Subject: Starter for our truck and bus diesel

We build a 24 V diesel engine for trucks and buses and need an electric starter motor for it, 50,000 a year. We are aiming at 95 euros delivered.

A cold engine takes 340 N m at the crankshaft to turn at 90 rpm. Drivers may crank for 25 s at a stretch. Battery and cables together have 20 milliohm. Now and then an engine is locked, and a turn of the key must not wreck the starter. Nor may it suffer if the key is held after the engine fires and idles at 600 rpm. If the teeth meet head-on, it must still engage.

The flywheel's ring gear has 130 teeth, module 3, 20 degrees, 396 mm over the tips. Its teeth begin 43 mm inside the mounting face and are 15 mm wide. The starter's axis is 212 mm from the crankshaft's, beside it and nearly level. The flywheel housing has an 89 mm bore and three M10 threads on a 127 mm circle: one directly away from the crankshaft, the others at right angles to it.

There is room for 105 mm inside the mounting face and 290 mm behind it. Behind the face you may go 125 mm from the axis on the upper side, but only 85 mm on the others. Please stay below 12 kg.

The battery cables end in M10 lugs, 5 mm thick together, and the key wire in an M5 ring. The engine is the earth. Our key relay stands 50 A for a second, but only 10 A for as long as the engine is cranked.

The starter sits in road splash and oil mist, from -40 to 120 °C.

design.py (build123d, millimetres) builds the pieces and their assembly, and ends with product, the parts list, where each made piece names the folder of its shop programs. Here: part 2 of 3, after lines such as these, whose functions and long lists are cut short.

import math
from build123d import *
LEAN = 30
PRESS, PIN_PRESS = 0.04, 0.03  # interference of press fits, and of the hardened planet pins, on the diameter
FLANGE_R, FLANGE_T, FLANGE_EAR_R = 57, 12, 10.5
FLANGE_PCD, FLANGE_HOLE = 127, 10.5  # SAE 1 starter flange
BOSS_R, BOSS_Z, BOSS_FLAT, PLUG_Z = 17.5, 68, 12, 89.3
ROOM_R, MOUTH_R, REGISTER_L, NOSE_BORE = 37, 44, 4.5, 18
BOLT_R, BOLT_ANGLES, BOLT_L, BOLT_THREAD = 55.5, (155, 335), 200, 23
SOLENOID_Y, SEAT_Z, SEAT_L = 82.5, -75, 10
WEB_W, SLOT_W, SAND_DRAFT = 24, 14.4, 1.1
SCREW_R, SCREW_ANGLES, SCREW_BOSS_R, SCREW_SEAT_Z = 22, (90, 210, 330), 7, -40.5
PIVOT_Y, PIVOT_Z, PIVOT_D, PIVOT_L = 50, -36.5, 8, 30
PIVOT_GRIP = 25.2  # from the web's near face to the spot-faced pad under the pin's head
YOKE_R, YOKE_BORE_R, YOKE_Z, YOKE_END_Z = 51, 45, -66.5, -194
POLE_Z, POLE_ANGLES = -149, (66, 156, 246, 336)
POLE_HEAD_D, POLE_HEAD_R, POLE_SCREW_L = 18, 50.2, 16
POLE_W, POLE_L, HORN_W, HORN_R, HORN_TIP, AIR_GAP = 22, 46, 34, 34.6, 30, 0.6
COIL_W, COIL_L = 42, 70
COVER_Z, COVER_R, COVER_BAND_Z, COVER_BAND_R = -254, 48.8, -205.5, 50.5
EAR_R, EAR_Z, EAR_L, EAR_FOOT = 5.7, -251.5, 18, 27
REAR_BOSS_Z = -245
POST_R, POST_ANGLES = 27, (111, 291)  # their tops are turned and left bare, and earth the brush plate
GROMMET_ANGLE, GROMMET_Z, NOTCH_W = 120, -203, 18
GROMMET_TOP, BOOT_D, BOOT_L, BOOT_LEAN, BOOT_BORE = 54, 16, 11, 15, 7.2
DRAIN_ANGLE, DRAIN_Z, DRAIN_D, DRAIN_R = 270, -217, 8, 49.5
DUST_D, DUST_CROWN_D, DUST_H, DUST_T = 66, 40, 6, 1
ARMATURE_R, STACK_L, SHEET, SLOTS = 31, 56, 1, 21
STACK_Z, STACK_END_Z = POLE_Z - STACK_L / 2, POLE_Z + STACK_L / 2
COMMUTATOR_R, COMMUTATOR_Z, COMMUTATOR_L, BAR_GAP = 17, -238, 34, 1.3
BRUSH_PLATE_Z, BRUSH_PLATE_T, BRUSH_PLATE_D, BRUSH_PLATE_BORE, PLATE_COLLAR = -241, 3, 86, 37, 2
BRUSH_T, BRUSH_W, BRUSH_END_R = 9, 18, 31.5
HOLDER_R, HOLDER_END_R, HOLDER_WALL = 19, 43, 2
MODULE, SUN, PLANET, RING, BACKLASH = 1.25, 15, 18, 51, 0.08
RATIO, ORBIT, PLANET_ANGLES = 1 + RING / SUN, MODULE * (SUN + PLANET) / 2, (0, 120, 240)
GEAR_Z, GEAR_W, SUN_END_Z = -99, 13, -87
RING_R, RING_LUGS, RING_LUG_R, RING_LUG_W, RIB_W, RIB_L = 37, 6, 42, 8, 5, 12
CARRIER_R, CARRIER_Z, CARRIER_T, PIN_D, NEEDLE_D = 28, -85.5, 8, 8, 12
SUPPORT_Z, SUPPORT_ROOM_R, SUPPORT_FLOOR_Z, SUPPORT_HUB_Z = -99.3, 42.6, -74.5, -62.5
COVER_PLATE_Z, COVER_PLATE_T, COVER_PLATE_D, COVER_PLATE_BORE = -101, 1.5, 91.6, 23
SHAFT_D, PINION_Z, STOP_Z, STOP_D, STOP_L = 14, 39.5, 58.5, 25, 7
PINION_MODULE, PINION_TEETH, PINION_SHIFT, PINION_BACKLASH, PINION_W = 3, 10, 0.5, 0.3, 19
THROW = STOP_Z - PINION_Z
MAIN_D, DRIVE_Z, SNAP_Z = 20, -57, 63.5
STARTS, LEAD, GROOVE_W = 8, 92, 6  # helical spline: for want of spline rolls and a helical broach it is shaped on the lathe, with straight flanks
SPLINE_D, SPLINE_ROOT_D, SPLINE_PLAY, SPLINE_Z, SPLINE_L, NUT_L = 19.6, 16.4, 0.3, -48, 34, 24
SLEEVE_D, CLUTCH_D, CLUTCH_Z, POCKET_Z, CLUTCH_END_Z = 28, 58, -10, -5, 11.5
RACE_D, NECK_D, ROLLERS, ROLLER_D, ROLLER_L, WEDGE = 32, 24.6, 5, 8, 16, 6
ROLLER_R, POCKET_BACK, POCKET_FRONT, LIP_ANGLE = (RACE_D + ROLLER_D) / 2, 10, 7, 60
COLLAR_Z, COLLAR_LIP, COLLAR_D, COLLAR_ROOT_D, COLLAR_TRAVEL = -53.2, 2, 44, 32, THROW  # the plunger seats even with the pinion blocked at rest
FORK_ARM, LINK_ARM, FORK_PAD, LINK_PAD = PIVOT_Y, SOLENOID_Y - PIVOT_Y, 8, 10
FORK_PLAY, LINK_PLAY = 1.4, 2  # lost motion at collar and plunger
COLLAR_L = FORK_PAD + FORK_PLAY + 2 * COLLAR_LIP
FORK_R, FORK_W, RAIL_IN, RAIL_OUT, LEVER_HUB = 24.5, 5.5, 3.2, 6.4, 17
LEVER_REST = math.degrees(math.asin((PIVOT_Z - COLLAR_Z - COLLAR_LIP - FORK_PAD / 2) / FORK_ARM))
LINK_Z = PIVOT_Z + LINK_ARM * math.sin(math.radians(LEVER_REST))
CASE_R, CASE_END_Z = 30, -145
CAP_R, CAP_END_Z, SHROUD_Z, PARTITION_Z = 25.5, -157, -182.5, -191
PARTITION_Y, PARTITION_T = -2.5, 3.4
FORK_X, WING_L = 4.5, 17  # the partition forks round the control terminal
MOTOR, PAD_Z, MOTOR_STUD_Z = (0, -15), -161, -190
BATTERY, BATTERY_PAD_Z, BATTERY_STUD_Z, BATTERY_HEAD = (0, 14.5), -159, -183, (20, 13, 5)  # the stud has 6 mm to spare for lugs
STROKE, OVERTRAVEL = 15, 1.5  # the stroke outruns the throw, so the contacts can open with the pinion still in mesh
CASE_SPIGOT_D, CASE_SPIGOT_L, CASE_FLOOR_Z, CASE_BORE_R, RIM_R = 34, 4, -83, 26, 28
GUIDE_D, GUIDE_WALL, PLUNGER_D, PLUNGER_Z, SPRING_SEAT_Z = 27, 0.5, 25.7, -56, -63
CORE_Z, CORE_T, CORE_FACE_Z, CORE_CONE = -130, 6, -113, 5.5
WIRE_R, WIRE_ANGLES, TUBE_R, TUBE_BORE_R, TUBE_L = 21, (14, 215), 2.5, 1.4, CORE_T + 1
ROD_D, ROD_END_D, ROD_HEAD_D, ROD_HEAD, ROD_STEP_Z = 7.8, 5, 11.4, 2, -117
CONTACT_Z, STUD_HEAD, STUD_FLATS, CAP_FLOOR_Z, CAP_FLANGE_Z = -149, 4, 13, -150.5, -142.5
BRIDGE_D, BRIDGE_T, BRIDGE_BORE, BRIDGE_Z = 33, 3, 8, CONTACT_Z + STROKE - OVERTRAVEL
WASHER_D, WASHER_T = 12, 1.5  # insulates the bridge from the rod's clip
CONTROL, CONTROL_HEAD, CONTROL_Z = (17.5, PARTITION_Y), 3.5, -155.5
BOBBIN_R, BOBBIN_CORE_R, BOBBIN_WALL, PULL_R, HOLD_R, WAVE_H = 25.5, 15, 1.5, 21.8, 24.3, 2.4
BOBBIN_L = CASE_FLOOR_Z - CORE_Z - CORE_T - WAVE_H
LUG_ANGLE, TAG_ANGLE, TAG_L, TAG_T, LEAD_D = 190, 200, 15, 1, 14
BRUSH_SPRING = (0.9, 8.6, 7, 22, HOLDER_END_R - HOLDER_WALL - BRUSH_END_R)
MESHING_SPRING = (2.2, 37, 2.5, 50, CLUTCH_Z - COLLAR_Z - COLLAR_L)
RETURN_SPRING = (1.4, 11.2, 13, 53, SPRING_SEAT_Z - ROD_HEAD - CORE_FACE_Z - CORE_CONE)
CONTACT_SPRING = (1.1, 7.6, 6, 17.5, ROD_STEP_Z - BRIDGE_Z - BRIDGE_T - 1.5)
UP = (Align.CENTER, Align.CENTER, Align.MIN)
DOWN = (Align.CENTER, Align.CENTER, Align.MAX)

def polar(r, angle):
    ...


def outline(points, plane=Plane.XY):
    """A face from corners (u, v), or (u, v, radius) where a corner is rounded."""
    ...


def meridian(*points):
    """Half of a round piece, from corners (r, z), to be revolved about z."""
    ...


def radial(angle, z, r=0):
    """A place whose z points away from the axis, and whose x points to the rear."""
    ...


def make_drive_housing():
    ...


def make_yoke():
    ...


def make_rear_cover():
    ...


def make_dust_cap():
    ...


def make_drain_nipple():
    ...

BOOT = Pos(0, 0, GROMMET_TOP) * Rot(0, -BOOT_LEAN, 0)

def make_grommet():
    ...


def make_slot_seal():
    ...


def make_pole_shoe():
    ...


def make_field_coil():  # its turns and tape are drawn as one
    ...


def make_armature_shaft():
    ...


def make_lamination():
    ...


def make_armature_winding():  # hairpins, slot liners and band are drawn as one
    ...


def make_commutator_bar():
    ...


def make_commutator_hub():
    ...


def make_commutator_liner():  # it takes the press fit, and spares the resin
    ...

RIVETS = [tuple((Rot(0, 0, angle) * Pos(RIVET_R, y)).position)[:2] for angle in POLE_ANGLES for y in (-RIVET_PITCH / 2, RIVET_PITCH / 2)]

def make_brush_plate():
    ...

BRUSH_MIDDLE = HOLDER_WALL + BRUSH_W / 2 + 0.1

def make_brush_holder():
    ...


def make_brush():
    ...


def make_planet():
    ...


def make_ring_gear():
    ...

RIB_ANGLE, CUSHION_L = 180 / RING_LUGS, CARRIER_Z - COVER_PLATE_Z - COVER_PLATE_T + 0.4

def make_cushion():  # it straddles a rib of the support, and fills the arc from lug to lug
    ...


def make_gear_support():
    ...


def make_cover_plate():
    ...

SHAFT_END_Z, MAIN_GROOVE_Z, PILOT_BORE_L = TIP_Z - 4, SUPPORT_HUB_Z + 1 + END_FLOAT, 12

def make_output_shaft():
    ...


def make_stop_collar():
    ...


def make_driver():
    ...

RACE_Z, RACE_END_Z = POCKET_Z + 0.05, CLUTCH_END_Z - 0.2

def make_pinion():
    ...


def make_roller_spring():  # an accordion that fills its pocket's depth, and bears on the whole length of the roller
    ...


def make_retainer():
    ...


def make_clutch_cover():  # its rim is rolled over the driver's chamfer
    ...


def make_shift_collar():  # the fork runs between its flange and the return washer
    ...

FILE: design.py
def make_lever():
    with BuildPart() as lever:
        with BuildSketch():
            with Locations((0, -FORK_ARM)):
                Circle(FORK_R + FORK_W)
            with Locations(*[(x, -FORK_ARM + FORK_R - 2) for x in (-(RAIL_IN + RAIL_OUT) / 2, (RAIL_IN + RAIL_OUT) / 2)]):
                Rectangle(RAIL_OUT - RAIL_IN, FORK_ARM + LINK_ARM, align=(Align.CENTER, Align.MIN))
            with Locations((0, -FORK_ARM)):
                Circle(FORK_R, mode=Mode.SUBTRACT)
            with Locations((0, -FORK_ARM - 2.2)):
                Rectangle(3 * FORK_R, 2 * FORK_R, align=(Align.CENTER, Align.MAX), mode=Mode.SUBTRACT)
            with Locations((0, -FORK_ARM)), GridLocations(FORK_R + COLLAR_ROOT_D / 2 + 1.6, 0, 2, 1):
                Rectangle(FORK_R - COLLAR_ROOT_D / 2 + 0.4, 4.4)  # pads
        extrude(amount=LEVER_HUB / 2 + 0.5, taper=1)
        mirror(about=Plane.XY)
        with BuildSketch(Plane.YZ):
            add(outline([(-FORK_ARM, -3.4), (0, -LEVER_HUB / 2, 30), (LINK_ARM - 8, -3.4, 6), (LINK_ARM, -3.4), (LINK_ARM, 3.4), (LINK_ARM - 8, 3.4, 6), (0, LEVER_HUB / 2, 30), (-FORK_ARM, 3.4)]))
            with Locations((-FORK_ARM, 0)):
                Circle(FORK_PAD / 2)
            with Locations((LINK_ARM, 0)):
                Circle(LINK_PAD / 2)
        extrude(amount=FORK_R + FORK_W + 1, both=True, mode=Mode.INTERSECT)
        with Locations((0, FORK_R + 2 - FORK_ARM)):
            Box(2 * RAIL_IN + 1, FORK_ARM + LINK_ARM - FORK_R - 11, 3, align=(Align.CENTER, Align.MIN, Align.CENTER))  # web
        with Locations(Rot(0, 90, 0)):
            Cylinder(PIVOT_D / 2 + 3, 2 * RAIL_IN + 1)
            Cylinder(PIVOT_D / 2 + 0.12, 3 * RAIL_OUT, mode=Mode.SUBTRACT)
    return lever.part


# ---------------------------------------------------------------- solenoid

GUIDE_SEAT_R, GUIDE_LIP_R, GUIDE_END_Z = GUIDE_D / 2 + 0.08, GUIDE_D / 2 - GUIDE_WALL + 0.1, SEAT_Z + CASE_SPIGOT_L - 1.5
CASE_FRONT = [(GUIDE_LIP_R, SEAT_Z + CASE_SPIGOT_L), (CASE_SPIGOT_D / 2 - 0.55, SEAT_Z + CASE_SPIGOT_L), (CASE_SPIGOT_D / 2 - 0.05, SEAT_Z + CASE_SPIGOT_L - 0.5),
              (CASE_SPIGOT_D / 2 - 0.05, SEAT_Z), (CASE_R - 1, SEAT_Z), (CASE_R, SEAT_Z - 2)]
CASE_INSIDE = [(RIM_R, CORE_Z + CORE_T), (CASE_BORE_R, CORE_Z + CORE_T), (CASE_BORE_R, CASE_FLOOR_Z),
               (GUIDE_SEAT_R + 0.4, CASE_FLOOR_Z), (GUIDE_SEAT_R, CASE_FLOOR_Z + 0.4), (GUIDE_SEAT_R, GUIDE_END_Z), (GUIDE_LIP_R, GUIDE_END_Z + 0.4)]


def cap_keys():
    """Where the rim is staked into the cap, which must not turn with the terminal nuts."""
    with BuildPart() as keys:
        with BuildSketch(Plane.XY.offset(CAP_FLANGE_Z)), PolarLocations(RIM_R - 0.5, 4, 45):
            Rectangle(2.6, 4)
        extrude(amount=3)
    return keys.part


def make_solenoid_case():  # its rim is rolled over the cap
    with BuildPart() as case:
        revolve(meridian(*CASE_FRONT, (CASE_R, CASE_END_Z, 3.5), (CAP_R + 0.6, CASE_END_Z), (CAP_R + 0.6, CAP_FLANGE_Z), (RIM_R, CAP_FLANGE_Z, 1), *CASE_INSIDE), Axis.Z)
        add(cap_keys())
        with Locations((0, 0, SEAT_Z)), PolarLocations(SCREW_R, 3, SCREW_ANGLES[0]):
            Hole(2.5, SEAT_Z - CASE_FLOOR_Z)  # M5
    return case.part


def make_solenoid_core():
    boss, plate = GUIDE_D / 2 - GUIDE_WALL - 0.1, CORE_Z + CORE_T
    with BuildPart() as core:
        revolve(meridian((ROD_D / 2 + 0.2, CORE_Z), (RIM_R - 0.1, CORE_Z), (RIM_R - 0.1, plate), (boss, plate), (boss, CORE_FACE_Z), (10, CORE_FACE_Z),
                        (6.5, CORE_FACE_Z + CORE_CONE), (ROD_D / 2 + 0.2, CORE_FACE_Z + CORE_CONE)), Axis.Z)
        with Locations([(*polar(WIRE_R, angle), plate) for angle in WIRE_ANGLES]):
            Hole(TUBE_R + 0.3)
    return core.part


def make_guide_sleeve():
    return make_ring(GUIDE_D - 2 * GUIDE_WALL, GUIDE_D, GUIDE_END_Z - CORE_Z - CORE_T - 0.5)


def make_bobbin():
    bore, t = GUIDE_D / 2 + 0.15, BOBBIN_WALL
    with BuildPart() as bobbin:
        revolve(meridian((bore + 0.2, 0), (BOBBIN_R, 0), (BOBBIN_R, t - 0.3), (BOBBIN_CORE_R, t), (BOBBIN_CORE_R, BOBBIN_L - t), (BOBBIN_R, BOBBIN_L - t + 0.3),
                        (BOBBIN_R, BOBBIN_L), (bore + 0.2, BOBBIN_L), (bore, BOBBIN_L / 2)), Axis.Z)
        with Locations([polar(WIRE_R, angle) for angle in WIRE_ANGLES]):
            Cone(TUBE_R - 0.15, TUBE_R, TUBE_L, align=DOWN)  # tubes that lead the wires through the core
            with Locations((0, 0, t)):
                Cone(TUBE_BORE_R + 0.1, TUBE_BORE_R, TUBE_L + t, align=DOWN, mode=Mode.SUBTRACT)
    return bobbin.part


def plunger_profile():
    """From the link's head back to the pole face."""
    front, back, r = LINK_Z + LINK_PAD / 2 + LINK_PLAY, LINK_Z - LINK_PAD / 2, PLUNGER_D / 2
    return [(6.5, front + 2), (7, front + 1.5), (7, front), (RAIL_IN - 0.4, front), (RAIL_IN - 0.4, back), (7, back), (7, PLUNGER_Z + 3),
            (r - 1, PLUNGER_Z), (r, PLUNGER_Z - 1), (r, CORE_FACE_Z + STROKE + 0.5), (r - 0.5, CORE_FACE_Z + STROKE)]


PLUNGER_CUP = [(10.4, CORE_FACE_Z + STROKE), (6, CORE_FACE_Z + STROKE + 7.5), (6, SPRING_SEAT_Z)]


def make_plunger():
    with BuildPart() as plunger:
        revolve(meridian((0, plunger_profile()[0][1]), *plunger_profile(), *PLUNGER_CUP, (0, SPRING_SEAT_Z)), Axis.Z)
    return plunger.part


ROD_GROOVE_Z, ROD_END_Z = BRIDGE_Z - WASHER_T - 0.75, BRIDGE_Z - WASHER_T - 2.2
ROD_PROFILE = [(0, ROD_END_Z), (ROD_END_D / 2, ROD_END_Z), (ROD_END_D / 2, ROD_STEP_Z), (ROD_D / 2, ROD_STEP_Z), (ROD_D / 2, SPRING_SEAT_Z - ROD_HEAD),
               (ROD_HEAD_D / 2, SPRING_SEAT_Z - ROD_HEAD), (ROD_HEAD_D / 2, SPRING_SEAT_Z), (0, SPRING_SEAT_Z)]


def make_switch_rod():
    with BuildPart() as rod:
        revolve(meridian(*ROD_PROFILE), Axis.Z)
        add(make_ring(4, 7, 0.75).moved(Pos(0, 0, ROD_GROOVE_Z)), mode=Mode.SUBTRACT)  # DIN 6799 4
    return rod.part


def make_bridge():
    return make_ring(BRIDGE_BORE, BRIDGE_D, BRIDGE_T)


def make_bridge_bush():
    with BuildPart() as bush:
        revolve(meridian((ROD_END_D / 2 + 0.12, 0), (BRIDGE_BORE / 2 + PRESS, 0), (BRIDGE_BORE / 2 + PRESS, BRIDGE_T), (6, BRIDGE_T), (6, BRIDGE_T + 1.5), (ROD_END_D / 2 + 0.12, BRIDGE_T + 1.5)), Axis.Z)
    return bush.part


FEED_HOLE, TAG_HOLE = (polar(WIRE_R, angle) for angle in WIRE_ANGLES)
FEED_L, FEED_ANGLE = math.dist(CONTROL, FEED_HOLE), math.degrees(math.atan2(FEED_HOLE[1] - CONTROL[1], FEED_HOLE[0] - CONTROL[0]))


def cap_room():
    """The contact chamber with the pockets for the heads."""
    with BuildPart() as room:
        revolve(meridian((0, CORE_Z), (CAP_R - 1.5, CORE_Z), (CAP_R - 3, CAP_FLOOR_Z), (WASHER_D / 2 + 0.6, CAP_FLOOR_Z),
                        (WASHER_D / 2 + 0.3, CAP_FLOOR_Z - 4.4), (0, CAP_FLOOR_Z - 4.4)), Axis.Z)
        with BuildSketch(Plane.XY.offset(CONTACT_Z - STUD_HEAD)), Locations(MOTOR):
            RegularPolygon(STUD_FLATS / 2 + 0.1, 6, major_radius=False)
        extrude(amount=STUD_HEAD)
        with BuildSketch(Plane.XY.offset(CONTACT_Z - BATTERY_HEAD[2])), Locations(BATTERY):
            RectangleRounded(BATTERY_HEAD[0] + 0.1, BATTERY_HEAD[1] + 0.1, 3)
        extrude(amount=BATTERY_HEAD[2], taper=-0.6)
        with BuildSketch(Plane.XY.offset(CONTROL_Z)), Locations(CONTROL):
            RegularPolygon(4.05, 6, major_radius=False, rotation=30)
        extrude(amount=CAP_FLOOR_Z - CONTROL_Z, taper=-0.6)
    return room.part

def make_solenoid_cap():
    with BuildPart() as cap:
        revolve(meridian((0, CORE_Z), (RIM_R - 1.55, CORE_Z), (RIM_R - 1.55, CORE_Z - 2.8), (RIM_R - 0.1, CORE_Z - 2.8), (RIM_R - 0.25, CAP_FLANGE_Z, 1),
                        (CAP_R + 0.3, CAP_FLANGE_Z), (CAP_R, CAP_END_Z, 1.5), (0, CAP_END_Z)), Axis.Z)
        with BuildSketch(Plane.XY.offset(CAP_END_Z)):
            with Locations(MOTOR):
                Circle(7)
            with Locations(Pos(CONTROL) * Rot(0, 0, FEED_ANGLE)):
                Circle(5.2)
                SlotCenterPoint((FEED_L / 2, 0), (FEED_L, 0), 5.4)
        extrude(amount=PAD_Z - CAP_END_Z, taper=2)
        with Locations((*BATTERY, CAP_END_Z)):
            Cone(9.2, 9.3, CAP_END_Z - BATTERY_PAD_Z, align=DOWN)
        with BuildSketch(Plane.XY.offset(CAP_END_Z)), Locations((FORK_X, PARTITION_Y)):  # partition between the three terminals
            for length, angle in ((CAP_R + 0.5, 180), (WING_L, 45), (WING_L, -45)):
                SlotCenterPoint(polar(length / 2, angle), (0, 0), PARTITION_T)
        extrude(amount=PARTITION_Z - CAP_END_Z, taper=1)
        with BuildSketch(Plane.XY.offset(CAP_END_Z)), Locations((-13.7, 8)):
            SlotOverall(22, 3, rotation=90)  # shroud beside the battery stud
        extrude(amount=SHROUD_Z - CAP_END_Z, taper=1)
        add([cap_room(), cap_keys()], mode=Mode.SUBTRACT)
        for d, spot in ((10, BATTERY), (8, MOTOR), (5, CONTROL), (2, FEED_HOLE), (2, TAG_HOLE)):
            with Locations((*spot, CAP_FLOOR_Z)):
                Cone(d / 2 + 0.1, d / 2 + 0.25, CAP_FLOOR_Z - PAD_Z, align=DOWN, mode=Mode.SUBTRACT)
    return cap.part


def make_motor_stud():
    with BuildPart() as stud:
        with BuildSketch():
            RegularPolygon(STUD_FLATS / 2, 6, major_radius=False)
        extrude(amount=-STUD_HEAD)
        Cylinder(4, CONTACT_Z - MOTOR_STUD_Z, align=DOWN)  # M8
    return stud.part


def make_battery_stud():  # its oblong head takes the spanner's torque
    with BuildPart() as stud:
        with BuildSketch():
            RectangleRounded(*BATTERY_HEAD[:2], 3)
        extrude(amount=-BATTERY_HEAD[2])
        Cylinder(5, CONTACT_Z - BATTERY_STUD_Z, align=DOWN)  # M10
    return stud.part


TAG_SHAPE = [(-8, -8, 7), (5, -8, 5), (9, -3, 2), (TAG_L + 3, -3, 2), (TAG_L + 3, 3, 2), (9, 3, 2), (5, 8, 5), (-8, 8, 7)]
FEED_SHAPE = [(-5, -5, 4.5), (3, -5, 3), (5.5, -2.5, 1), (FEED_L + 2.5, -2.5, 2), (FEED_L + 2.5, 2.5, 2), (5.5, 2.5, 1), (3, 5, 3), (-5, 5, 4.5)]


def solder_tag(shape, bore, reach):
    with BuildPart() as tag:
        extrude(outline(shape), TAG_T)
        Hole(bore / 2)
        with Locations((reach, 0)):
            Hole(1)
    return tag.part


def make_coil_tag():
    return solder_tag(TAG_SHAPE, 8.4, TAG_L)


def make_control_tag():  # both windings' starts come out through its eye, and the solder shuts it
    return solder_tag(FEED_SHAPE, 5.3, FEED_L)


# ---------------------------------------------------------------- springs and bought parts

def make_ring(bore, outside, length):
    """A bush, washer, shim, spring or winding, standing on z = 0."""
    with BuildPart() as ring:
        Cylinder(outside / 2, length, align=UP)
        Hole(bore / 2)
    return ring.part


def make_spring(wire, outside, coils, free, fitted):
    return make_ring(outside - 2 * wire, outside, fitted)


def make_pin(d, length):
    with BuildPart() as pin:
        Cylinder(d / 2, length, align=UP)
        chamfer(pin.edges().filter_by(GeomType.CIRCLE), d / 20)
    return pin.part


def make_wave_washer(bore, outside, thickness):
    """Three waves, at their working height."""
    rise = (WAVE_H - thickness) / 2
    wave = lambda d: Edge.make_spline([(*polar(d / 2, a), rise + rise * math.cos(math.radians(3 * a))) for a in range(0, 360, 10)], periodic=True)
    with BuildPart() as washer:
        extrude(Face.make_surface_from_curves(wave(bore), wave(outside)), thickness, dir=(0, 0, 1))
    return washer.part


def make_bush(bore, outside, length):
    with BuildPart() as bush:
        add(make_ring(bore, outside + PRESS, length))
        chamfer(bush.edges().filter_by(GeomType.CIRCLE), 0.3)
    return bush.part


def make_flanged_bush(bore, outside, length, flange):
    with BuildPart() as bush:
        add(make_bush(bore, outside, length).moved(Pos(0, 0, 3 - length)))
        add(make_ring(outside - 1, flange, 3))
    return bush.part


def make_circlip(groove, width, lug, thickness, gap):
    """DIN 471: the ring thins toward the lugs beside its gap."""
    with BuildPart() as clip:
        with BuildSketch():
            with Locations((-0.2 * width, 0)):
                Circle(groove / 2 + 0.8 * width)
            Rectangle(groove, gap + 2 * lug, align=(Align.MIN, Align.CENTER))
            Circle(groove / 2 + lug, mode=Mode.INTERSECT)
            Circle(groove / 2, mode=Mode.SUBTRACT)
            Rectangle(groove, gap, align=(Align.MIN, Align.CENTER), mode=Mode.SUBTRACT)
            with PolarLocations((groove + lug) / 2, 2, -math.degrees((gap + lug) / (groove + lug)), 2 * math.degrees((gap + lug) / (groove + lug)), endpoint=True):
                Circle(lug / 4, mode=Mode.SUBTRACT)
        extrude(amount=thickness)
    return clip.part


def make_lock_washer(bore, outside, thickness):
    """DIN 127 B, pressed flat."""
    with BuildPart() as washer:
        add(make_ring(bore, outside, thickness))
        with Locations(Location((outside / 2, 0, thickness / 2), (30, 0, 0))):
            Box(outside / 2, 0.5, 4 * thickness, mode=Mode.SUBTRACT)
    return washer.part


def make_rod_clip():
    with BuildPart() as clip:
        add(make_ring(4, 9, 0.7))
        Box(9, 3.3, 2, align=(Align.MIN, Align.CENTER, Align.CENTER), mode=Mode.SUBTRACT)
    return clip.part


def make_snap_ring():
    with BuildPart() as ring:
        Torus(SHAFT_D / 2, 0.5, major_angle=335)
    return ring.part


def make_o_ring():
    with BuildPart() as ring:
        Torus(27, 1)
    return ring.part


def make_plug():
    with BuildPart() as plug:
        with BuildSketch(Plane.XZ):
            with BuildLine():
                Polyline((0, 2.4), (0, 1.4), (NOSE_BORE / 2 + PRESS, 0), (NOSE_BORE / 2 + PRESS, 1.2))
                TangentArc((0, 2.4), (NOSE_BORE / 2 + PRESS, 1.2), tangent=(1, 0))
            make_face()
        revolve(axis=Axis.Z)
    return plug.part


def hexagon(flats, height):
    with BuildPart() as nut:
        with BuildSketch():
            RegularPolygon(flats / 2, 6, major_radius=False)
        extrude(amount=height)
        edge = 0.1 * flats
        revolve(meridian((0, 0), (0.49 * flats, 0), (0.6 * flats, 0.6 * edge), (0.6 * flats, height - 0.6 * edge), (0.49 * flats, height), (0, height)), Axis.Z, mode=Mode.INTERSECT)
    return nut.part


def make_nut(d, flats, height):
    with BuildPart() as nut:
        add(hexagon(flats, height))
        Hole(d / 2)
    return nut.part


def make_control_screw():
    with BuildPart() as screw:
        add(hexagon(8, CONTROL_HEAD))
        Cylinder(2.5, 20, align=DOWN)
    return screw.part


def make_through_bolt():
    with BuildPart() as bolt:
        add(hexagon(8, 5.5))
        revolve(meridian((0, 1.8), (4.7, 1.8), (6.5, 0.8), (6.5, 0), (2.7, 0), (2.7, BOLT_THREAD + 1 - BOLT_L), (3, BOLT_THREAD - BOLT_L), (3, 0.7 - BOLT_L), (2.3, -BOLT_L), (0, -BOLT_L)), Axis.Z)
    return bolt.part


def cross_recess(size):
    with BuildPart() as recess:
        for turn in (0, 90):
            extrude(meridian((-size / 2, 0), (size / 2, 0), (size / 8, -size / 2), (-size / 8, -size / 2)).rotate(Axis.Z, turn), size / 10, both=True)
        Cone(size / 8, size / 3.2, size / 2, align=DOWN)
    return recess.part


def make_pole_screw():
    with BuildPart() as screw:
        revolve(meridian((0, 0), (POLE_HEAD_D / 2, 0), (5, 5 - POLE_HEAD_D / 2), (5, 1 - POLE_SCREW_L), (4, -POLE_SCREW_L), (0, -POLE_SCREW_L)), Axis.Z)
        add(cross_recess(10), mode=Mode.SUBTRACT)
    return screw.part


def make_plate_screw():
    with BuildPart() as screw:
        revolve(meridian((0, 3.7), (4.75, 3.7, 2), (4.75, 0), (2.5, 0), (2.5, -20), (0, -20)), Axis.Z)
        add(cross_recess(4.9).moved(Pos(0, 0, 3.7)), mode=Mode.SUBTRACT)
    return screw.part


def make_solenoid_screw():
    with BuildPart() as screw:
        Cylinder(4.25, 5, align=UP)
        Cylinder(2.5, 40, align=DOWN)
        with BuildSketch(Plane.XY.offset(5)):
            RegularPolygon(2, 6, major_radius=False)
        extrude(amount=-2.5, mode=Mode.SUBTRACT)
    return screw.part


def make_rivet():
    grip = BRUSH_PLATE_T + HOLDER_WALL
    with BuildPart() as rivet:
        revolve(meridian((0, 1.8), (2.6, 1.8, 1.7), (2.6, 0), (1.5, 0), (1.5, -grip), (2.6, -grip), (2.6, -grip - 1.8, 1.7), (0, -grip - 1.8)), Axis.Z)
    return rivet.part


def make_pivot_pin():
    with BuildPart() as pin:
        revolve(meridian((0, 3), (7, 3, 1), (7, 0), (PIVOT_D / 2, 0), (PIVOT_D / 2, -PIVOT_L, 0.8), (0, -PIVOT_L)), Axis.Z)
        with Locations(Location((0, 0, 3.5 - PIVOT_L), (0, 90, 0))):
            Hole(1)
    return pin.part


def make_split_pin():
    """One leg stays straight, the other is bent round the pin."""
    with BuildPart() as pin:
        with Locations((PIVOT_D / 2 + 2, 0)):
            Torus(1.7, 0.5)
        with BuildSketch():
            with Locations((PIVOT_D / 2 + 0.6, 0)):
                Rectangle(PIVOT_D + 1.2, 1.5, align=(Align.MAX, Align.CENTER))
                Rectangle(PIVOT_D + 4.6, 0.75, align=(Align.MAX, Align.MIN))
            with BuildLine():
                leg = CenterArc((0, 0), PIVOT_D / 2 + 0.45, 180, 80)
                Line(leg @ 1, polar(PIVOT_D / 2 + 2.5, 270))
            trace(line_width=0.7)
        extrude(amount=0.55, both=True)
    return pin.part


LUG_T, BARREL_D, BARREL_END = 2.4, 10.6, 31


def make_cable_lug():
    with BuildPart() as lug:
        with BuildSketch():
            Circle(8)
            Rectangle(8.1, 16, align=(Align.MIN, Align.CENTER))
        extrude(amount=LUG_T)
        Hole(4.2)
        with BuildSketch(Plane.YZ.offset(8.1)), Locations((0, LUG_T / 2)):
            RectangleRounded(16, LUG_T, 0.5)
        with BuildSketch(Plane.YZ.offset(16)), Locations((0, BARREL_D / 2)):
            RectangleRounded(BARREL_D, BARREL_D, BARREL_D / 2 - 0.02)
        loft()
        with BuildSketch(Plane.YZ.offset(16)), Locations((0, BARREL_D / 2)):
            Circle(BARREL_D / 2)
            Circle(4.1, mode=Mode.SUBTRACT)
        extrude(amount=BARREL_END - 16)
    return lug.part


def flipped(x, y, z, turn=0):
    """A place on the solenoid that faces the rear."""
    return Pos(x, SOLENOID_Y + y, z) * Rot(0, 0, turn) * Rot(180, 0, 0)


LUG_FACE_Z = PAD_Z - TAG_T - 6.8 - 1.6
LUG = flipped(*MOTOR, LUG_FACE_Z, LUG_ANGLE)
GROMMET = radial(GROMMET_ANGLE, GROMMET_Z)


def make_motor_lead():  # the weave of its sleeve is drawn as ribs along it
    """Copper braid in a sleeve, from the lug's barrel over an arch into the grommet."""
    barrel, boot = LUG * Pos(0, 0, BARREL_D / 2) * Rot(0, 90, 0), GROMMET * BOOT
    along = lambda place, z: (place * Pos(0, 0, z)).position
    with BuildPart() as lead:
        with BuildLine() as path:
            FilletPolyline(along(barrel, 17), along(barrel, BARREL_END + 1), along(boot, BOOT_L + 22), along(boot, BOOT_L), radius=LEAD_D / 2 + 0.5)
        with BuildSketch(Plane(barrel).offset(17)):
            Circle(LEAD_D / 2)
            with PolarLocations(LEAD_D / 2 + 0.3, 20, 9):
                Circle(0.55, mode=Mode.SUBTRACT)
        sweep()
        with Locations(barrel * Pos(0, 0, 17)):
            add(make_ring(8.2, BARREL_D, BARREL_END - 17), mode=Mode.SUBTRACT)
        with Locations(boot * Pos(0, 0, BOOT_L)):
            Cylinder(4.1, BOOT_L + 15, align=DOWN)
    return lead.part


if __name__ == "__main__":
    STARTER = Pos(0, 0, FLANGE_PCD / 2 * math.cos(math.radians(15)) + FLANGE_EAR_R) * Rot(-LEAN, 0, 0) * Plane.YZ.location

    def at(z=0, angle=0, r=0):
        return STARTER * Rot(0, 0, angle) * Pos(r, 0, z)

    def solenoid(z=0, x=0, y=0):
        return STARTER * Pos(x, SOLENOID_Y + y, z)

    REAR = Rot(180, 0, 0)
    PIVOT = STARTER * Pos(0, PIVOT_Y, PIVOT_Z)
    HOLDER_Z = BRUSH_PLATE_Z + BRUSH_PLATE_T
    BOBBIN_Z = CORE_Z + CORE_T
    ROLLER_ANGLES = [360 * k / ROLLERS for k in range(ROLLERS)]
    ROLLER_Z = (POCKET_Z + CLUTCH_END_Z) / 2
    lamination, bar, shoe, coil, holder, brush = make_lamination(), make_commutator_bar(), make_pole_shoe(), make_field_coil(), make_brush_holder(), make_brush()
    planet, cushion, retainer, rivet = make_planet(), make_cushion(), make_retainer(), make_rivet()

    assembly = Compound(children=[
        at() * make_drive_housing(),  # Drive housing
        at(PLUG_Z - 20) * make_bush(SHAFT_D, NOSE_BORE, 20),  # Nose bush
        at(PLUG_Z) * make_plug(),  # Nose plug
        at() * make_yoke(),  # Yoke
        *[STARTER * radial(a, POLE_Z) * shoe for a in POLE_ANGLES],  # Pole shoe
        *[STARTER * radial(a, POLE_Z) * coil for a in POLE_ANGLES],  # Field coil
        *[STARTER * radial(a, POLE_Z, POLE_HEAD_R) * make_pole_screw() for a in POLE_ANGLES],  # Pole screw
        at() * make_rear_cover(),  # Rear cover
        at(REAR_BOSS_Z) * make_flanged_bush(12, 18, 12, 24),  # Rear bush
        at(COVER_Z, POST_ANGLES[0]) * REAR * make_dust_cap(),  # Dust cap
        *[at(COVER_Z - DUST_T, a, POST_R) * REAR * make_plate_screw() for a in POST_ANGLES],  # Plate screw, thread lock
        *[at(EAR_Z, a, BOLT_R) * REAR * make_through_bolt() for a in BOLT_ANGLES],  # Through bolt
        STARTER * radial(DRAIN_ANGLE, DRAIN_Z, DRAIN_R) * make_drain_nipple(),  # Drain nipple
        STARTER * GROMMET * make_grommet(),  # Grommet
        at(BRUSH_PLATE_Z) * make_brush_plate(),  # Brush plate
        *[at(HOLDER_Z, a) * holder for a in POLE_ANGLES],  # Brush holder
        *[STARTER * Pos(x, y, HOLDER_Z + HOLDER_WALL) * rivet for x, y in RIVETS],  # Rivet
        *[at(HOLDER_Z + BRUSH_MIDDLE, a) * brush for a in POLE_ANGLES],  # Brush
        *[STARTER * radial(a, HOLDER_Z + BRUSH_MIDDLE, BRUSH_END_R) * make_spring(*BRUSH_SPRING) for a in POLE_ANGLES],  # Brush spring
        at() * make_armature_shaft(),  # Armature shaft
        *[at(STACK_END_Z - k * SHEET) * lamination for k in range(1, STACK_L // SHEET + 1)],  # Lamination
        at() * make_armature_winding(),  # Armature winding
        at(COMMUTATOR_Z) * make_commutator_liner(),  # Commutator liner
        at(COMMUTATOR_Z) * make_commutator_hub(),  # Commutator hub
        *[at(COMMUTATOR_Z, 360 * k / SLOTS) * bar for k in range(SLOTS)],  # Commutator bar
        at(COVER_Z - 1) * make_ring(12.1, 18, 1),  # Rear shim
        at(COVER_Z - 2) * make_circlip(11.5, 1.8, 3.3, 1, 3.3),  # Rear circlip
        at(COVER_PLATE_Z) * make_cover_plate(),  # Cover plate
        at() * make_gear_support(),  # Gear support
        at(SUPPORT_FLOOR_Z) * REAR * make_flanged_bush(20, 26, 15, 32),  # Support bush
        at(GEAR_Z) * make_ring_gear(),  # Ring gear
        *[at(CARRIER_Z - CUSHION_L, (2 * k + 1) * RIB_ANGLE) * cushion for k in range(RING_LUGS)],  # Cushion
        *[at(GEAR_Z, a, ORBIT) * Rot(0, 0, 180 / PLANET) * planet for a in PLANET_ANGLES],  # Planet
        *[at(GEAR_Z + 1.5, a, ORBIT) * make_ring(PIN_D + 0.02, NEEDLE_D, 10) for a in PLANET_ANGLES],  # Needle bearing
        *[at(GEAR_Z + 1, a, ORBIT) * make_pin(PIN_D, 20) for a in PLANET_ANGLES],  # Planet pin
        at() * make_output_shaft(),  # Output shaft
        at(CARRIER_Z) * make_bush(10, 14, 10),  # Pilot bush
        at(MAIN_GROOVE_Z - 1) * make_ring(20.1, 28, 1),  # Shaft shim
        at(MAIN_GROOVE_Z) * make_circlip(19, 2.6, 4, 1.2, 3.6),  # Shaft circlip
        at(STOP_Z) * make_stop_collar(),  # Stop collar
        at(SNAP_Z) * make_snap_ring(),  # Snap ring
        at() * make_driver(),  # Driver
        at() * make_pinion(),  # Pinion
        *[at(z) * make_bush(14, 16, 15) for z in (RACE_Z + 0.5, PINION_Z - 15.5)],  # Pinion bush
        *[at(ROLLER_Z - ROLLER_L / 2, a, ROLLER_R) * make_pin(ROLLER_D, ROLLER_L) for a in ROLLER_ANGLES],  # Roller
        *[at(ROLLER_Z, a, ROLLER_R) * Pos(0, -POCKET_BACK) * make_roller_spring() for a in ROLLER_ANGLES],  # Roller spring
        *[at(CLUTCH_END_Z, a) * retainer for a in (0, 180)],  # Retainer
        at() * make_clutch_cover(),  # Clutch cover
        at(COLLAR_Z) * make_shift_collar(),  # Shift collar
        at(COLLAR_Z) * make_ring(SLEEVE_D + 0.1, 40, COLLAR_LIP),  # Return washer
        at(COLLAR_Z + COLLAR_L) * make_spring(*MESHING_SPRING),  # Meshing spring
        at(COLLAR_Z - 1.5) * make_circlip(26.6, 3.2, 4.7, 1.5, 4.2),  # Drive circlip
        PIVOT * Rot(LEVER_REST, 0, 0) * make_lever(),  # Lever
        PIVOT * Pos(PIVOT_GRIP - WEB_W / 2, 0) * Rot(0, 90, 0) * make_pivot_pin(),  # Pivot pin
        PIVOT * Pos(PIVOT_GRIP - WEB_W / 2 + 3.5 - PIVOT_L, 0) * Rot(0, 90, 0) * make_split_pin(),  # Split pin
        at() * make_slot_seal(),  # Slot seal
        solenoid() * make_solenoid_case(),  # Solenoid case
        *[solenoid(SCREW_SEAT_Z, *polar(SCREW_R, a)) * make_solenoid_screw() for a in SCREW_ANGLES],  # Solenoid screw, thread lock
        solenoid(CORE_Z + CORE_T + 0.3) * make_guide_sleeve(),  # Guide sleeve
        solenoid(BOBBIN_Z) * make_bobbin(),  # Bobbin

        solenoid(BOBBIN_Z + BOBBIN_WALL) * make_ring(2 * BOBBIN_CORE_R, 2 * PULL_R, BOBBIN_L - 2 * BOBBIN_WALL),  # Pull-in winding
        solenoid(BOBBIN_Z + BOBBIN_WALL) * make_ring(2 * PULL_R, 2 * HOLD_R, BOBBIN_L - 2 * BOBBIN_WALL),  # Hold winding
        solenoid(CASE_FLOOR_Z - WAVE_H) * make_wave_washer(43.5, 51.6, 0.6),  # Wave washer
        solenoid() * make_solenoid_core(),  # Solenoid core
        solenoid() * make_plunger(),  # Plunger
        solenoid() * make_switch_rod(),  # Switch rod
        solenoid(CORE_FACE_Z + CORE_CONE) * make_spring(*RETURN_SPRING),  # Return spring
        solenoid(ROD_STEP_Z) * REAR * make_spring(*CONTACT_SPRING),  # Contact spring
        solenoid(BRIDGE_Z) * make_bridge(),  # Bridge
        solenoid(BRIDGE_Z) * make_bridge_bush(),  # Bridge bush
        solenoid(BRIDGE_Z - WASHER_T) * make_ring(5.2, WASHER_D, WASHER_T),  # Insulating washer
        solenoid(BRIDGE_Z - WASHER_T - 0.7) * make_rod_clip(),  # Rod clip
        solenoid() * make_solenoid_cap(),  # Solenoid cap
        solenoid(CORE_Z - 1.4) * make_o_ring(),  # Cap seal
        solenoid(CONTACT_Z, *BATTERY) * make_battery_stud(),  # Battery stud
        solenoid(BATTERY_PAD_Z - 2, *BATTERY) * make_ring(10.5, 20, 2),  # Battery washer
        STARTER * flipped(*BATTERY, BATTERY_PAD_Z - 2) * make_nut(10, 16, 5),  # Battery stud nut
        STARTER * flipped(*BATTERY, BATTERY_PAD_Z - 7) * make_lock_washer(10.2, 18.1, 2.2),  # Battery lock washer
        STARTER * flipped(*BATTERY, BATTERY_PAD_Z - 9.2) * make_nut(10, 16, 8.4),  # Battery nut
        solenoid(CONTACT_Z, *MOTOR) * make_motor_stud(),  # Motor stud
        STARTER * flipped(*MOTOR, PAD_Z, TAG_ANGLE) * make_coil_tag(),  # Coil tag
        *[STARTER * flipped(*MOTOR, z) * make_nut(8, 13, 6.8) for z in (PAD_Z - TAG_T, LUG_FACE_Z - LUG_T - 2)],  # Motor nut
        solenoid(LUG_FACE_Z, *MOTOR) * make_ring(8.4, 16, 1.6),  # Motor washer
        STARTER * flipped(*MOTOR, LUG_FACE_Z - LUG_T) * make_lock_washer(8.1, 14.8, 2),  # Motor lock washer
        STARTER * LUG * make_cable_lug(),  # Cable lug
        at() * make_motor_lead(),  # Motor lead
        solenoid(CONTROL_Z, *CONTROL) * Rot(0, 0, 30) * make_control_screw(),  # Control screw
        STARTER * flipped(*CONTROL, PAD_Z, FEED_ANGLE) * make_control_tag(),  # Control tag
        *[STARTER * flipped(*CONTROL, PAD_Z - TAG_T - z) * make_nut(5, 8, 4.7) for z in (0, 5.9)],  # Control nut
        STARTER * flipped(*CONTROL, PAD_Z - TAG_T - 4.7) * make_lock_washer(5.1, 9.2, 1.2),  # Control lock washer
        solenoid(CAP_END_Z, *TAG_HOLE) * make_ring(0.8, 2.8, 5),  # Wire seal
    ])

    def point(place):
        return [round(v, 3) for v in place.position]

    def way(place):
        return [round(v, 4) for v in Plane(place).z_dir]

    def copies(name, count):
        return [f"{name}-{k + 1}" for k in range(count)]

    def made(name, material, finish, **more):
        return {name: {"folder": name.lower().replace(" ", "_"), "material": material, "finish": finish, **more}}

    def bought(name, unit, material, finish, grams, **more):
        return {name: {"bought": unit, "material": material, "finish": finish, "grams": grams, **more}}

    def thread(d, pitch, start, end):
        return [{"male": True, "d": d, "pitch": pitch, "from": [0, 0, start], "to": [0, 0, end]}]

    def put(names, side, travel, **more):
        return {"put": [names] if isinstance(names, str) else names, "from": side, "travel": travel, **more}

    def wound(name):
        return {"put": [name], "in_place": "wound"}

    def wire(d, *places):
        return {"d": d, "finish": "copper", "through": [["frame", point(place), way(place)] for place in places]}

    def link(start, end, z, r, last):
        """A strap from the end of a field coil, round the armature at z and r, to a coil or a brush."""
        along = Rot(-math.copysign(90, end - start), 0, 0)
        return wire(3.5, at(COIL_END_Z, start, r) * REAR, *[at(z, start + (end - start) * k / 4, r) * along for k in (1, 2, 3)], last)

    def coil_lead(d, angle, r, *onward):
        """A solenoid wire from its winding, back through bobbin and core."""
        return wire(d, *[solenoid(z, *polar(r, angle)) * REAR for z in (BOBBIN_Z + BOBBIN_WALL, BOBBIN_Z - TUBE_L - 1)], *onward)

    BLACK, GEAR_STEEL, FRONT, BACK = "#1d1f24 paint", "case-hardening steel 16MnCr5", [1, 0, 0], [-1, 0, 0]
    ABOVE, ACROSS = way(STARTER * radial(90, 0)), way(STARTER * radial(0, 0))
    OUTWARD = [way(STARTER * radial(a, 0)) for a in POLE_ANGLES]
    INWARD = [way(STARTER * radial(a + 180, 0)) for a in POLE_ANGLES]
    LAMINATIONS, BARS, BRONZE = copies("Lamination", STACK_L // SHEET), copies("Commutator bar", SLOTS), "sintered bronze SINT-A50, oil-soaked"
    TWIST = 360 * THROW / LEAD
    COIL_END_Z, COIL_R, LINK_R, PIGTAIL_Z, PIGTAIL_R = POLE_Z - COIL_L / 2, HORN_R + 2.4, YOKE_BORE_R - 2.5, HOLDER_Z + BRUSH_MIDDLE + BRUSH_W / 2, BRUSH_END_R - 4
    A1, A2, A3, A4 = POLE_ANGLES
    TAG = STARTER * flipped(*MOTOR, PAD_Z, TAG_ANGLE) * Pos(TAG_L, 0)

    product = {
        "name": "starter motor 24 V 4 kW", "yearly": 50000, "part_of": "diesel engine", "stands": False, "mounted": ["Drive housing-1"],
        "pieces": {
            **made("Drive housing", "ductile iron", BLACK),
            **made("Yoke", "mild steel S235", BLACK),
            **made("Rear cover", "aluminium A380", BLACK),
            **made("Dust cap", "steel DC01", BLACK),
            **made("Drain nipple", "rubber NBR", "black rubber"),
            **made("Grommet", "rubber NBR", "black rubber"),
            **made("Slot seal", "rubber NBR", "black rubber"),
            **made("Pole shoe", "sintered steel", "steel"),  # plain iron powder, left soft for the flux
            **made("Armature shaft", GEAR_STEEL, "steel"),
            **made("Lamination", "steel DC01", "steel"),
            **made("Commutator bar", "copper", "copper"),
            **made("Commutator hub", "bakelite", "brown plastic"),
            **made("Commutator liner", "mild steel S235", "steel"),
            **made("Brush plate", "steel DC01", "tin"),
            **made("Brush holder", "PPS-GF40", "black plastic"),
            **made("Planet", "sintered steel", "steel"),
            **made("Ring gear", "sintered steel", "steel"),
            **made("Cushion", "rubber NBR", "black rubber"),
            **made("Gear support", "aluminium A380", BLACK),
            **made("Cover plate", "steel DC01", "steel"),
            **made("Output shaft", GEAR_STEEL, "steel"),
            **made("Stop collar", "bolt steel 23MnB4", "blackened steel", set=True),
            **made("Driver", GEAR_STEEL, "steel"),
            **made("Pinion", GEAR_STEEL, "blackened steel"),
            **made("Retainer", "steel DC01", "steel"),
            **made("Clutch cover", "steel DC01", "zinc steel", set=True),
            **made("Shift collar", "free-cutting steel 11SMnPb30", "steel"),
            **made("Lever", "PA6-GF30", "black plastic"),
            **made("Solenoid case", "cold-heading steel C10C", BLACK, set=True),
            **made("Solenoid core", "sintered steel", "steel"),  # plain iron powder, left soft for the flux
            **made("Guide sleeve", "brass C260", "brass"),
            **made("Bobbin", "PA6-GF30", "white plastic"),
            **made("Plunger", "cold-heading steel C10C", "zinc steel"),
            **made("Switch rod", "brass C260", "brass"),
            **made("Bridge", "copper", "copper"),
            **made("Bridge bush", "PPS-GF40", "black plastic"),
            **made("Solenoid cap", "bakelite", "black plastic"),
            **made("Motor stud", "copper", "copper", threads=thread(8, 1.25, CAP_END_Z - CONTACT_Z, MOTOR_STUD_Z - CONTACT_Z)),
            **made("Battery stud", "copper", "copper", threads=thread(10, 1.5, BATTERY_PAD_Z - CONTACT_Z, BATTERY_STUD_Z - CONTACT_Z)),
            **made("Coil tag", "brass C260", "tin"),
            **made("Control tag", "brass C260", "tin"),
            **made("Brush spring", "spring steel", "steel"),
            **made("Roller spring", "spring steel", "steel", flexible=True),
            **made("Meshing spring", "spring steel", "steel"),
            **made("Return spring", "spring steel", "steel"),
            **made("Contact spring", "spring steel", "steel"),
            # Of the four windings only the wire is bought, and the maker winds it
            **bought("Armature winding", "enamelled flat copper wire 2.6 x 4, wave wound in lined slots", "copper", "copper", 450),
            **bought("Field coil", "flat copper wire 1.2 x 8, 7 turns, wound and taped", "copper", "copper", 130),
            **bought("Pull-in winding", "enamelled copper wire 0.9, class 200, 290 turns, 24 V", "copper", "copper", 191),
            **bought("Hold winding", "enamelled copper wire 0.5, class 200, 290 turns, 24 V", "copper", "copper", 74),
            **bought("Brush", "copper-graphite motor brush 9 x 18 x 15, with pigtail", "copper graphite", "#6b4a38 plastic", 13),
            **bought("Motor lead", "copper braid cable 35 mm2 in a woven glass sleeve", "copper rope", "black rubber", 45),
            **bought("Cable lug", "bare ring terminal 35 mm2, M8", "copper, tinned", "#4a4c50 paint", 11),
            **bought("Nose bush", "sintered bronze bush 14 x 18 x 20", BRONZE, "bronze", 13),
            **bought("Pilot bush", "sintered bronze bush 10 x 14 x 10", BRONZE, "bronze", 5),
            **bought("Rear bush", "flanged sintered bush 12 x 18 x 12, flange 24 x 3", BRONZE, "bronze", 15),
            **bought("Support bush", "flanged sintered bush 20 x 26 x 15, flange 32 x 3", BRONZE, "bronze", 27),
            **bought("Pinion bush", "wrapped composite bush 14 x 16 x 15", "mild steel strip with sintered bronze and PTFE lining", "bronze", 5),
            **bought("Needle bearing", "drawn cup needle bearing HK0810, 8 x 12 x 10", "bearing steel 100Cr6", "steel", 3),
            **bought("Planet pin", "cylindrical bearing roller 8 h6 x 20", "bearing steel 100Cr6", "steel", 8),
            **bought("Roller", "cylindrical bearing roller 8 x 16", "bearing steel 100Cr6", "steel", 6.3),
            **bought("Nose plug", "domed core plug DIN 470 18", "mild steel", BLACK, 2),
            **bought("Rear shim", "shim ring 12 x 18 x 1, steel, DIN 988", "steel", "steel", 1),
            **bought("Shaft shim", "shim ring 20 x 28 x 1, steel, DIN 988", "steel", "steel", 2.4),
            **bought("Return washer", "support ring 28 x 40 x 2, spring steel, DIN 988", "spring steel", "steel", 10),
            **bought("Rear circlip", "shaft circlip DIN 471 12 x 1, groove 11.5 x 1.1", "spring steel", "blackened steel", 0.5, flexible=True),
            **bought("Shaft circlip", "shaft circlip DIN 471 20 x 1.2, groove 19 x 1.3", "spring steel", "blackened steel", 1.3, flexible=True),
            **bought("Drive circlip", "shaft circlip DIN 471 28 x 1.5, groove 26.6 x 1.6", "spring steel", "blackened steel", 3, flexible=True),
            **bought("Snap ring", "round wire snap ring DIN 7993 A14, on a shaft 14, wire 1", "spring steel", "steel", 0.25, flexible=True),
            **bought("Pivot pin", "clevis pin ISO2341 B 8 x 30, 2 mm cross hole, zinc-plated", "free-cutting steel", "#b5ae8c paint", 15),
            **bought("Split pin", "opened split pin ISO1234 2 x 16, in 8 mm pin", "mild steel", BLACK, 0.3, flexible=True),  # it goes in straight and is bent open
            **bought("Through bolt", "hex flange bolt M6 x 200, class 8.8, thread lock", "steel, class 8.8", BLACK, 40, threads=thread(6, 1, BOLT_THREAD - BOLT_L, -BOLT_L)),
            **bought("Pole screw", "countersunk screw DIN 965 M10 x 16, cross recess, thread lock", "steel, class 8.8", BLACK, 11, threads=thread(10, 1.5, -4, -POLE_SCREW_L)),
            "Plate screw, thread lock": {"bought": "ISO7045 M5x20", "finish": BLACK},
            "Solenoid screw, thread lock": {"bought": "ISO4762 M5x40", "finish": BLACK},
            "Control screw": {"bought": "ISO4017 M5x20"},
            "Control nut": {"bought": "ISO4032 M5"},
            "Motor nut": {"bought": "ISO4032 M8"},
            "Motor washer": {"bought": "ISO7089 M8"},
            **bought("Control lock washer", "spring lock washer M5, DIN 127 B, 5.1 x 9.2 x 1.2", "zinc steel", "zinc steel", 0.4),
            **bought("Motor lock washer", "spring lock washer M8, DIN 127 B, 8.1 x 14.8 x 2", "zinc steel", "zinc steel", 1.6),
            **bought("Battery lock washer", "spring lock washer M10, DIN 127 B, 10.2 x 18.1 x 2.2", "zinc steel", "zinc steel", 2.5),
            **bought("Wire seal", "single-wire seal 2.8 x 5, for wire of 0.9 to 1", "silicone", "black rubber", 0.03),
            "Battery stud nut": {"bought": "ISO4035 M10"},
            "Battery nut": {"bought": "ISO4032 M10"},
            "Battery washer": {"bought": "ISO7089 M10"},
            **bought("Insulating washer", "insulating washer 5.2 x 12 x 1.5, glass laminate EP GC 308, class H", "glass-epoxy laminate", "#b8a860 plastic", 0.3),
            **bought("Wave washer", "wave spring washer for bearing 6205, 51.6 x 43.5 x 0.6, 100 N", "spring steel", "steel", 2.9, flexible=True),
            "Rod clip": {"bought": "DIN6799 4"},
            "Rivet": {"bought": "RIVET 3x5"},
            "Cap seal": {"bought": "ORING 52x2"},
        },
        "bodies": {
            "frame": ["Drive housing-1"],  # with the brushes, which slide in their holders as they wear
            "armature": ["Armature shaft-1", "Armature winding-1", "Commutator liner-1", "Commutator hub-1", "Rear shim-1", "Rear circlip-1", *LAMINATIONS, *BARS],
            "output": ["Output shaft-1", "Pilot bush-1", "Shaft shim-1", "Shaft circlip-1", "Stop collar-1", "Snap ring-1", *copies("Planet pin", 3)],
            **{f"planet {k}": [f"Planet-{k}", f"Needle bearing-{k}"] for k in (1, 2, 3)},
            # The rollers move about 1 mm in their pockets as they wedge and let go
            "drive": ["Driver-1", "Clutch cover-1", "Return washer-1", "Drive circlip-1", "Meshing spring-1", *copies("Retainer", 2), *copies("Roller", ROLLERS), *copies("Roller spring", ROLLERS)],
            "pinion": ["Pinion-1", *copies("Pinion bush", 2)],
            "collar": ["Shift collar-1"],
            "lever": ["Lever-1"],
            "plunger": ["Plunger-1"],
            "rod": ["Switch rod-1", "Return spring-1", "Contact spring-1", "Insulating washer-1", "Rod clip-1"],
            "bridge": ["Bridge-1", "Bridge bush-1"],
        },
        "joins": [
            *[[name, "Drive housing-1", "press"] for name in ("Nose bush-1", "Nose plug-1")],
            *[[name, "Armature shaft-1", "press"] for name in (*LAMINATIONS, "Commutator liner-1")],
            *[[name, before, "press"] for before, name in zip(LAMINATIONS, LAMINATIONS[1:])],
            *[[name, "Commutator hub-1", "overmould"] for name in ("Commutator liner-1", *BARS)],
            *[[name, "Armature winding-1", "solder"] for name in BARS],  # brazed between electrodes
            *[[name, "Output shaft-1", "press"] for name in ("Pilot bush-1", *copies("Planet pin", 3))],
            *[[f"Needle bearing-{k}", f"Planet-{k}", "press"] for k in (1, 2, 3)],
            *[[name, "Pinion-1", "press"] for name in copies("Pinion bush", 2)],
            ["Rear bush-1", "Rear cover-1", "press"], ["Support bush-1", "Gear support-1", "press"], ["Drain nipple-1", "Rear cover-1", "snap"],
            ["Stop collar-1", "Snap ring-1", "stake"], ["Clutch cover-1", "Driver-1", "crimp"], ["Bridge bush-1", "Bridge-1", "press"],
            ["Wire seal-1", "Solenoid cap-1", "press"], ["Solenoid case-1", "Solenoid cap-1", "crimp"], ["Cable lug-1", "Motor lead-1", "crimp"],
            ["Slot seal-1", "Drive housing-1", "press"], ["Pull-in winding-1", "Bobbin-1", "linked"], ["Hold winding-1", "Pull-in winding-1", "linked"],
        ],
        "joints": [
            {"name": "plunger", "type": "slide", "on": "frame", "moves": "plunger", "at": point(solenoid(PLUNGER_Z)), "axis": BACK, "range": [0, STROKE]},
            {"name": "rod", "type": "slide", "on": "frame", "moves": "rod", "at": point(solenoid(CORE_FACE_Z)), "axis": BACK, "range": [0, STROKE]},
            {"name": "bridge", "type": "slide", "on": "rod", "moves": "bridge", "at": point(solenoid(BRIDGE_Z)), "axis": FRONT, "range": [0, OVERTRAVEL]},
            {"name": "lever", "type": "hinge", "on": "frame", "moves": "lever", "at": point(PIVOT), "axis": way(STARTER * radial(180, 0)), "range": [0, 23.5]},
            {"name": "motor", "type": "hinge", "on": "frame", "moves": "armature", "at": point(at(POLE_Z)), "axis": BACK},
            {"name": "output", "type": "hinge", "on": "frame", "moves": "output", "at": point(at(SUPPORT_HUB_Z)), "axis": BACK},
            *[{"name": f"planet {k + 1}", "type": "hinge", "on": "output", "moves": f"planet {k + 1}", "at": point(at(GEAR_Z + GEAR_W / 2, a, ORBIT)), "axis": BACK} for k, a in enumerate(PLANET_ANGLES)],
            {"name": "throw", "type": "screw", "on": "output", "moves": "drive", "at": point(at(SPLINE_Z)), "axis": FRONT, "pitch": LEAD, "range": [0, TWIST]},
            {"name": "overrun", "type": "hinge", "on": "drive", "moves": "pinion", "at": point(at(PINION_Z - PINION_W)), "axis": BACK},  # forward only: the other way the rollers wedge and drive it
            # The collar rides on the driver's sleeve, and slides up to COLLAR_TRAVEL along it when the teeth butt
            {"name": "shift", "type": "slide", "on": "frame", "moves": "collar", "at": point(at(COLLAR_Z)), "axis": FRONT, "range": [0, THROW]},
        ],
        "stops": [
            {"joint": "plunger", "at": STROKE, "between": ["Plunger-1", "Solenoid core-1"]},
            {"joint": "throw", "at": 0, "between": ["Driver-1", "Output shaft-1"]},
            {"joint": "throw", "at": TWIST, "between": ["Pinion-1", "Stop collar-1"]},
            {"joint": "bridge", "at": 0, "between": ["Bridge-1", "Insulating washer-1"]},
        ],
        "couples": [
            {"follows": "output", "drive": "motor", "ratio": 1 / RATIO, "planet": True, "between": ["Planet-1", "Armature shaft-1"]},
            *[{"follows": f"planet {k}", "drive": "motor", "ratio": -SUN / PLANET * (1 - 1 / RATIO), "planet": True, "between": [f"Planet-{k}", "Armature shaft-1"]} for k in (1, 2, 3)],
        ],
        "followers": [
            {"joint": "rod", "between": ["Switch rod-1", "Plunger-1"], "toward": -1},
            {"joint": "lever", "between": ["Lever-1", "Plunger-1"], "pushed": True},
            {"joint": "shift", "between": ["Shift collar-1", "Lever-1"], "toward": -1},
            {"joint": "throw", "between": ["Return washer-1", "Shift collar-1"], "toward": 1},  # the helix draws it the last bit to the stop collar, and the fork takes it back by the washer
            {"joint": "bridge", "between": ["Bridge-1", "Motor stud-1"], "toward": -1},
        ],
        "springs": [  # brush and roller springs work inside one body each, and are not listed
            {"copy": "Return spring-1", "from": ["frame", point(solenoid(CORE_FACE_Z + CORE_CONE))], "to": ["rod", point(solenoid(SPRING_SEAT_Z - ROD_HEAD))]},
            {"copy": "Contact spring-1", "from": ["rod", point(solenoid(ROD_STEP_Z))], "to": ["bridge", point(solenoid(ROD_STEP_Z - CONTACT_SPRING[-1]))]},
            {"copy": "Meshing spring-1", "from": ["collar", point(at(COLLAR_Z + COLLAR_L))], "to": ["drive", point(at(CLUTCH_Z))]},
        ],
        "cables": [  # enamelled wire and sleeved straps, brazed or soldered at their ends
            *[wire(4, STARTER * GROMMET * BOOT * Pos(0, 0, -14) * REAR, at(COIL_END_Z - 8, (GROMMET_ANGLE + a) / 2, 35), at(COIL_END_Z, a, COIL_R)) for a in (A1 + 10, A2 - 10)],
            # The four coils are wound alike and linked like end to like end: current enters poles 1 and 3 at +10 degrees and poles 2 and 4 at -10, so they run N, S, N, S
            *[link(start, end, COIL_END_Z - 5, LINK_R, at(COIL_END_Z, end, LINK_R)) for start, end in ((A1 - 10, A4 - 360 - 10), (A2 + 10, A3 + 10))],
            link(A4 - 360 + 10, A1, COIL_END_Z - 17, COIL_R, at(PIGTAIL_Z, A1, PIGTAIL_R) * REAR),
            wire(3.5, at(COIL_END_Z, A3 - 10, COIL_R) * REAR, at(COIL_END_Z - 17, A3 - 5, COIL_R) * REAR, at(PIGTAIL_Z, A3, PIGTAIL_R) * REAR),
            *[wire(3.5, at(PIGTAIL_Z, a, PIGTAIL_R), at(PIGTAIL_Z + 9, a + 22, 32) * Rot(-90, 0, 0), at(HOLDER_Z, a + 45, 35) * REAR) for a in (A2, A4)],
            *[coil_lead(d, WIRE_ANGLES[0], r, *[solenoid(z, *polar(WIRE_R + off, WIRE_ANGLES[0])) * REAR for z in (CAP_FLOOR_Z, PAD_Z - TAG_T)])
              for d, r, off in ((0.9, WIRE_R - 0.6, -0.4), (0.5, PULL_R + 0.3, 0.6))],
            coil_lead(0.9, WIRE_ANGLES[1], WIRE_R - 0.6, solenoid(CAP_END_Z, *TAG_HOLE) * REAR, TAG),
            coil_lead(0.5, WIRE_ANGLES[1], PULL_R + 0.3, solenoid(CORE_Z, *polar(WIRE_R, WIRE_ANGLES[1] + 16))),
        ],
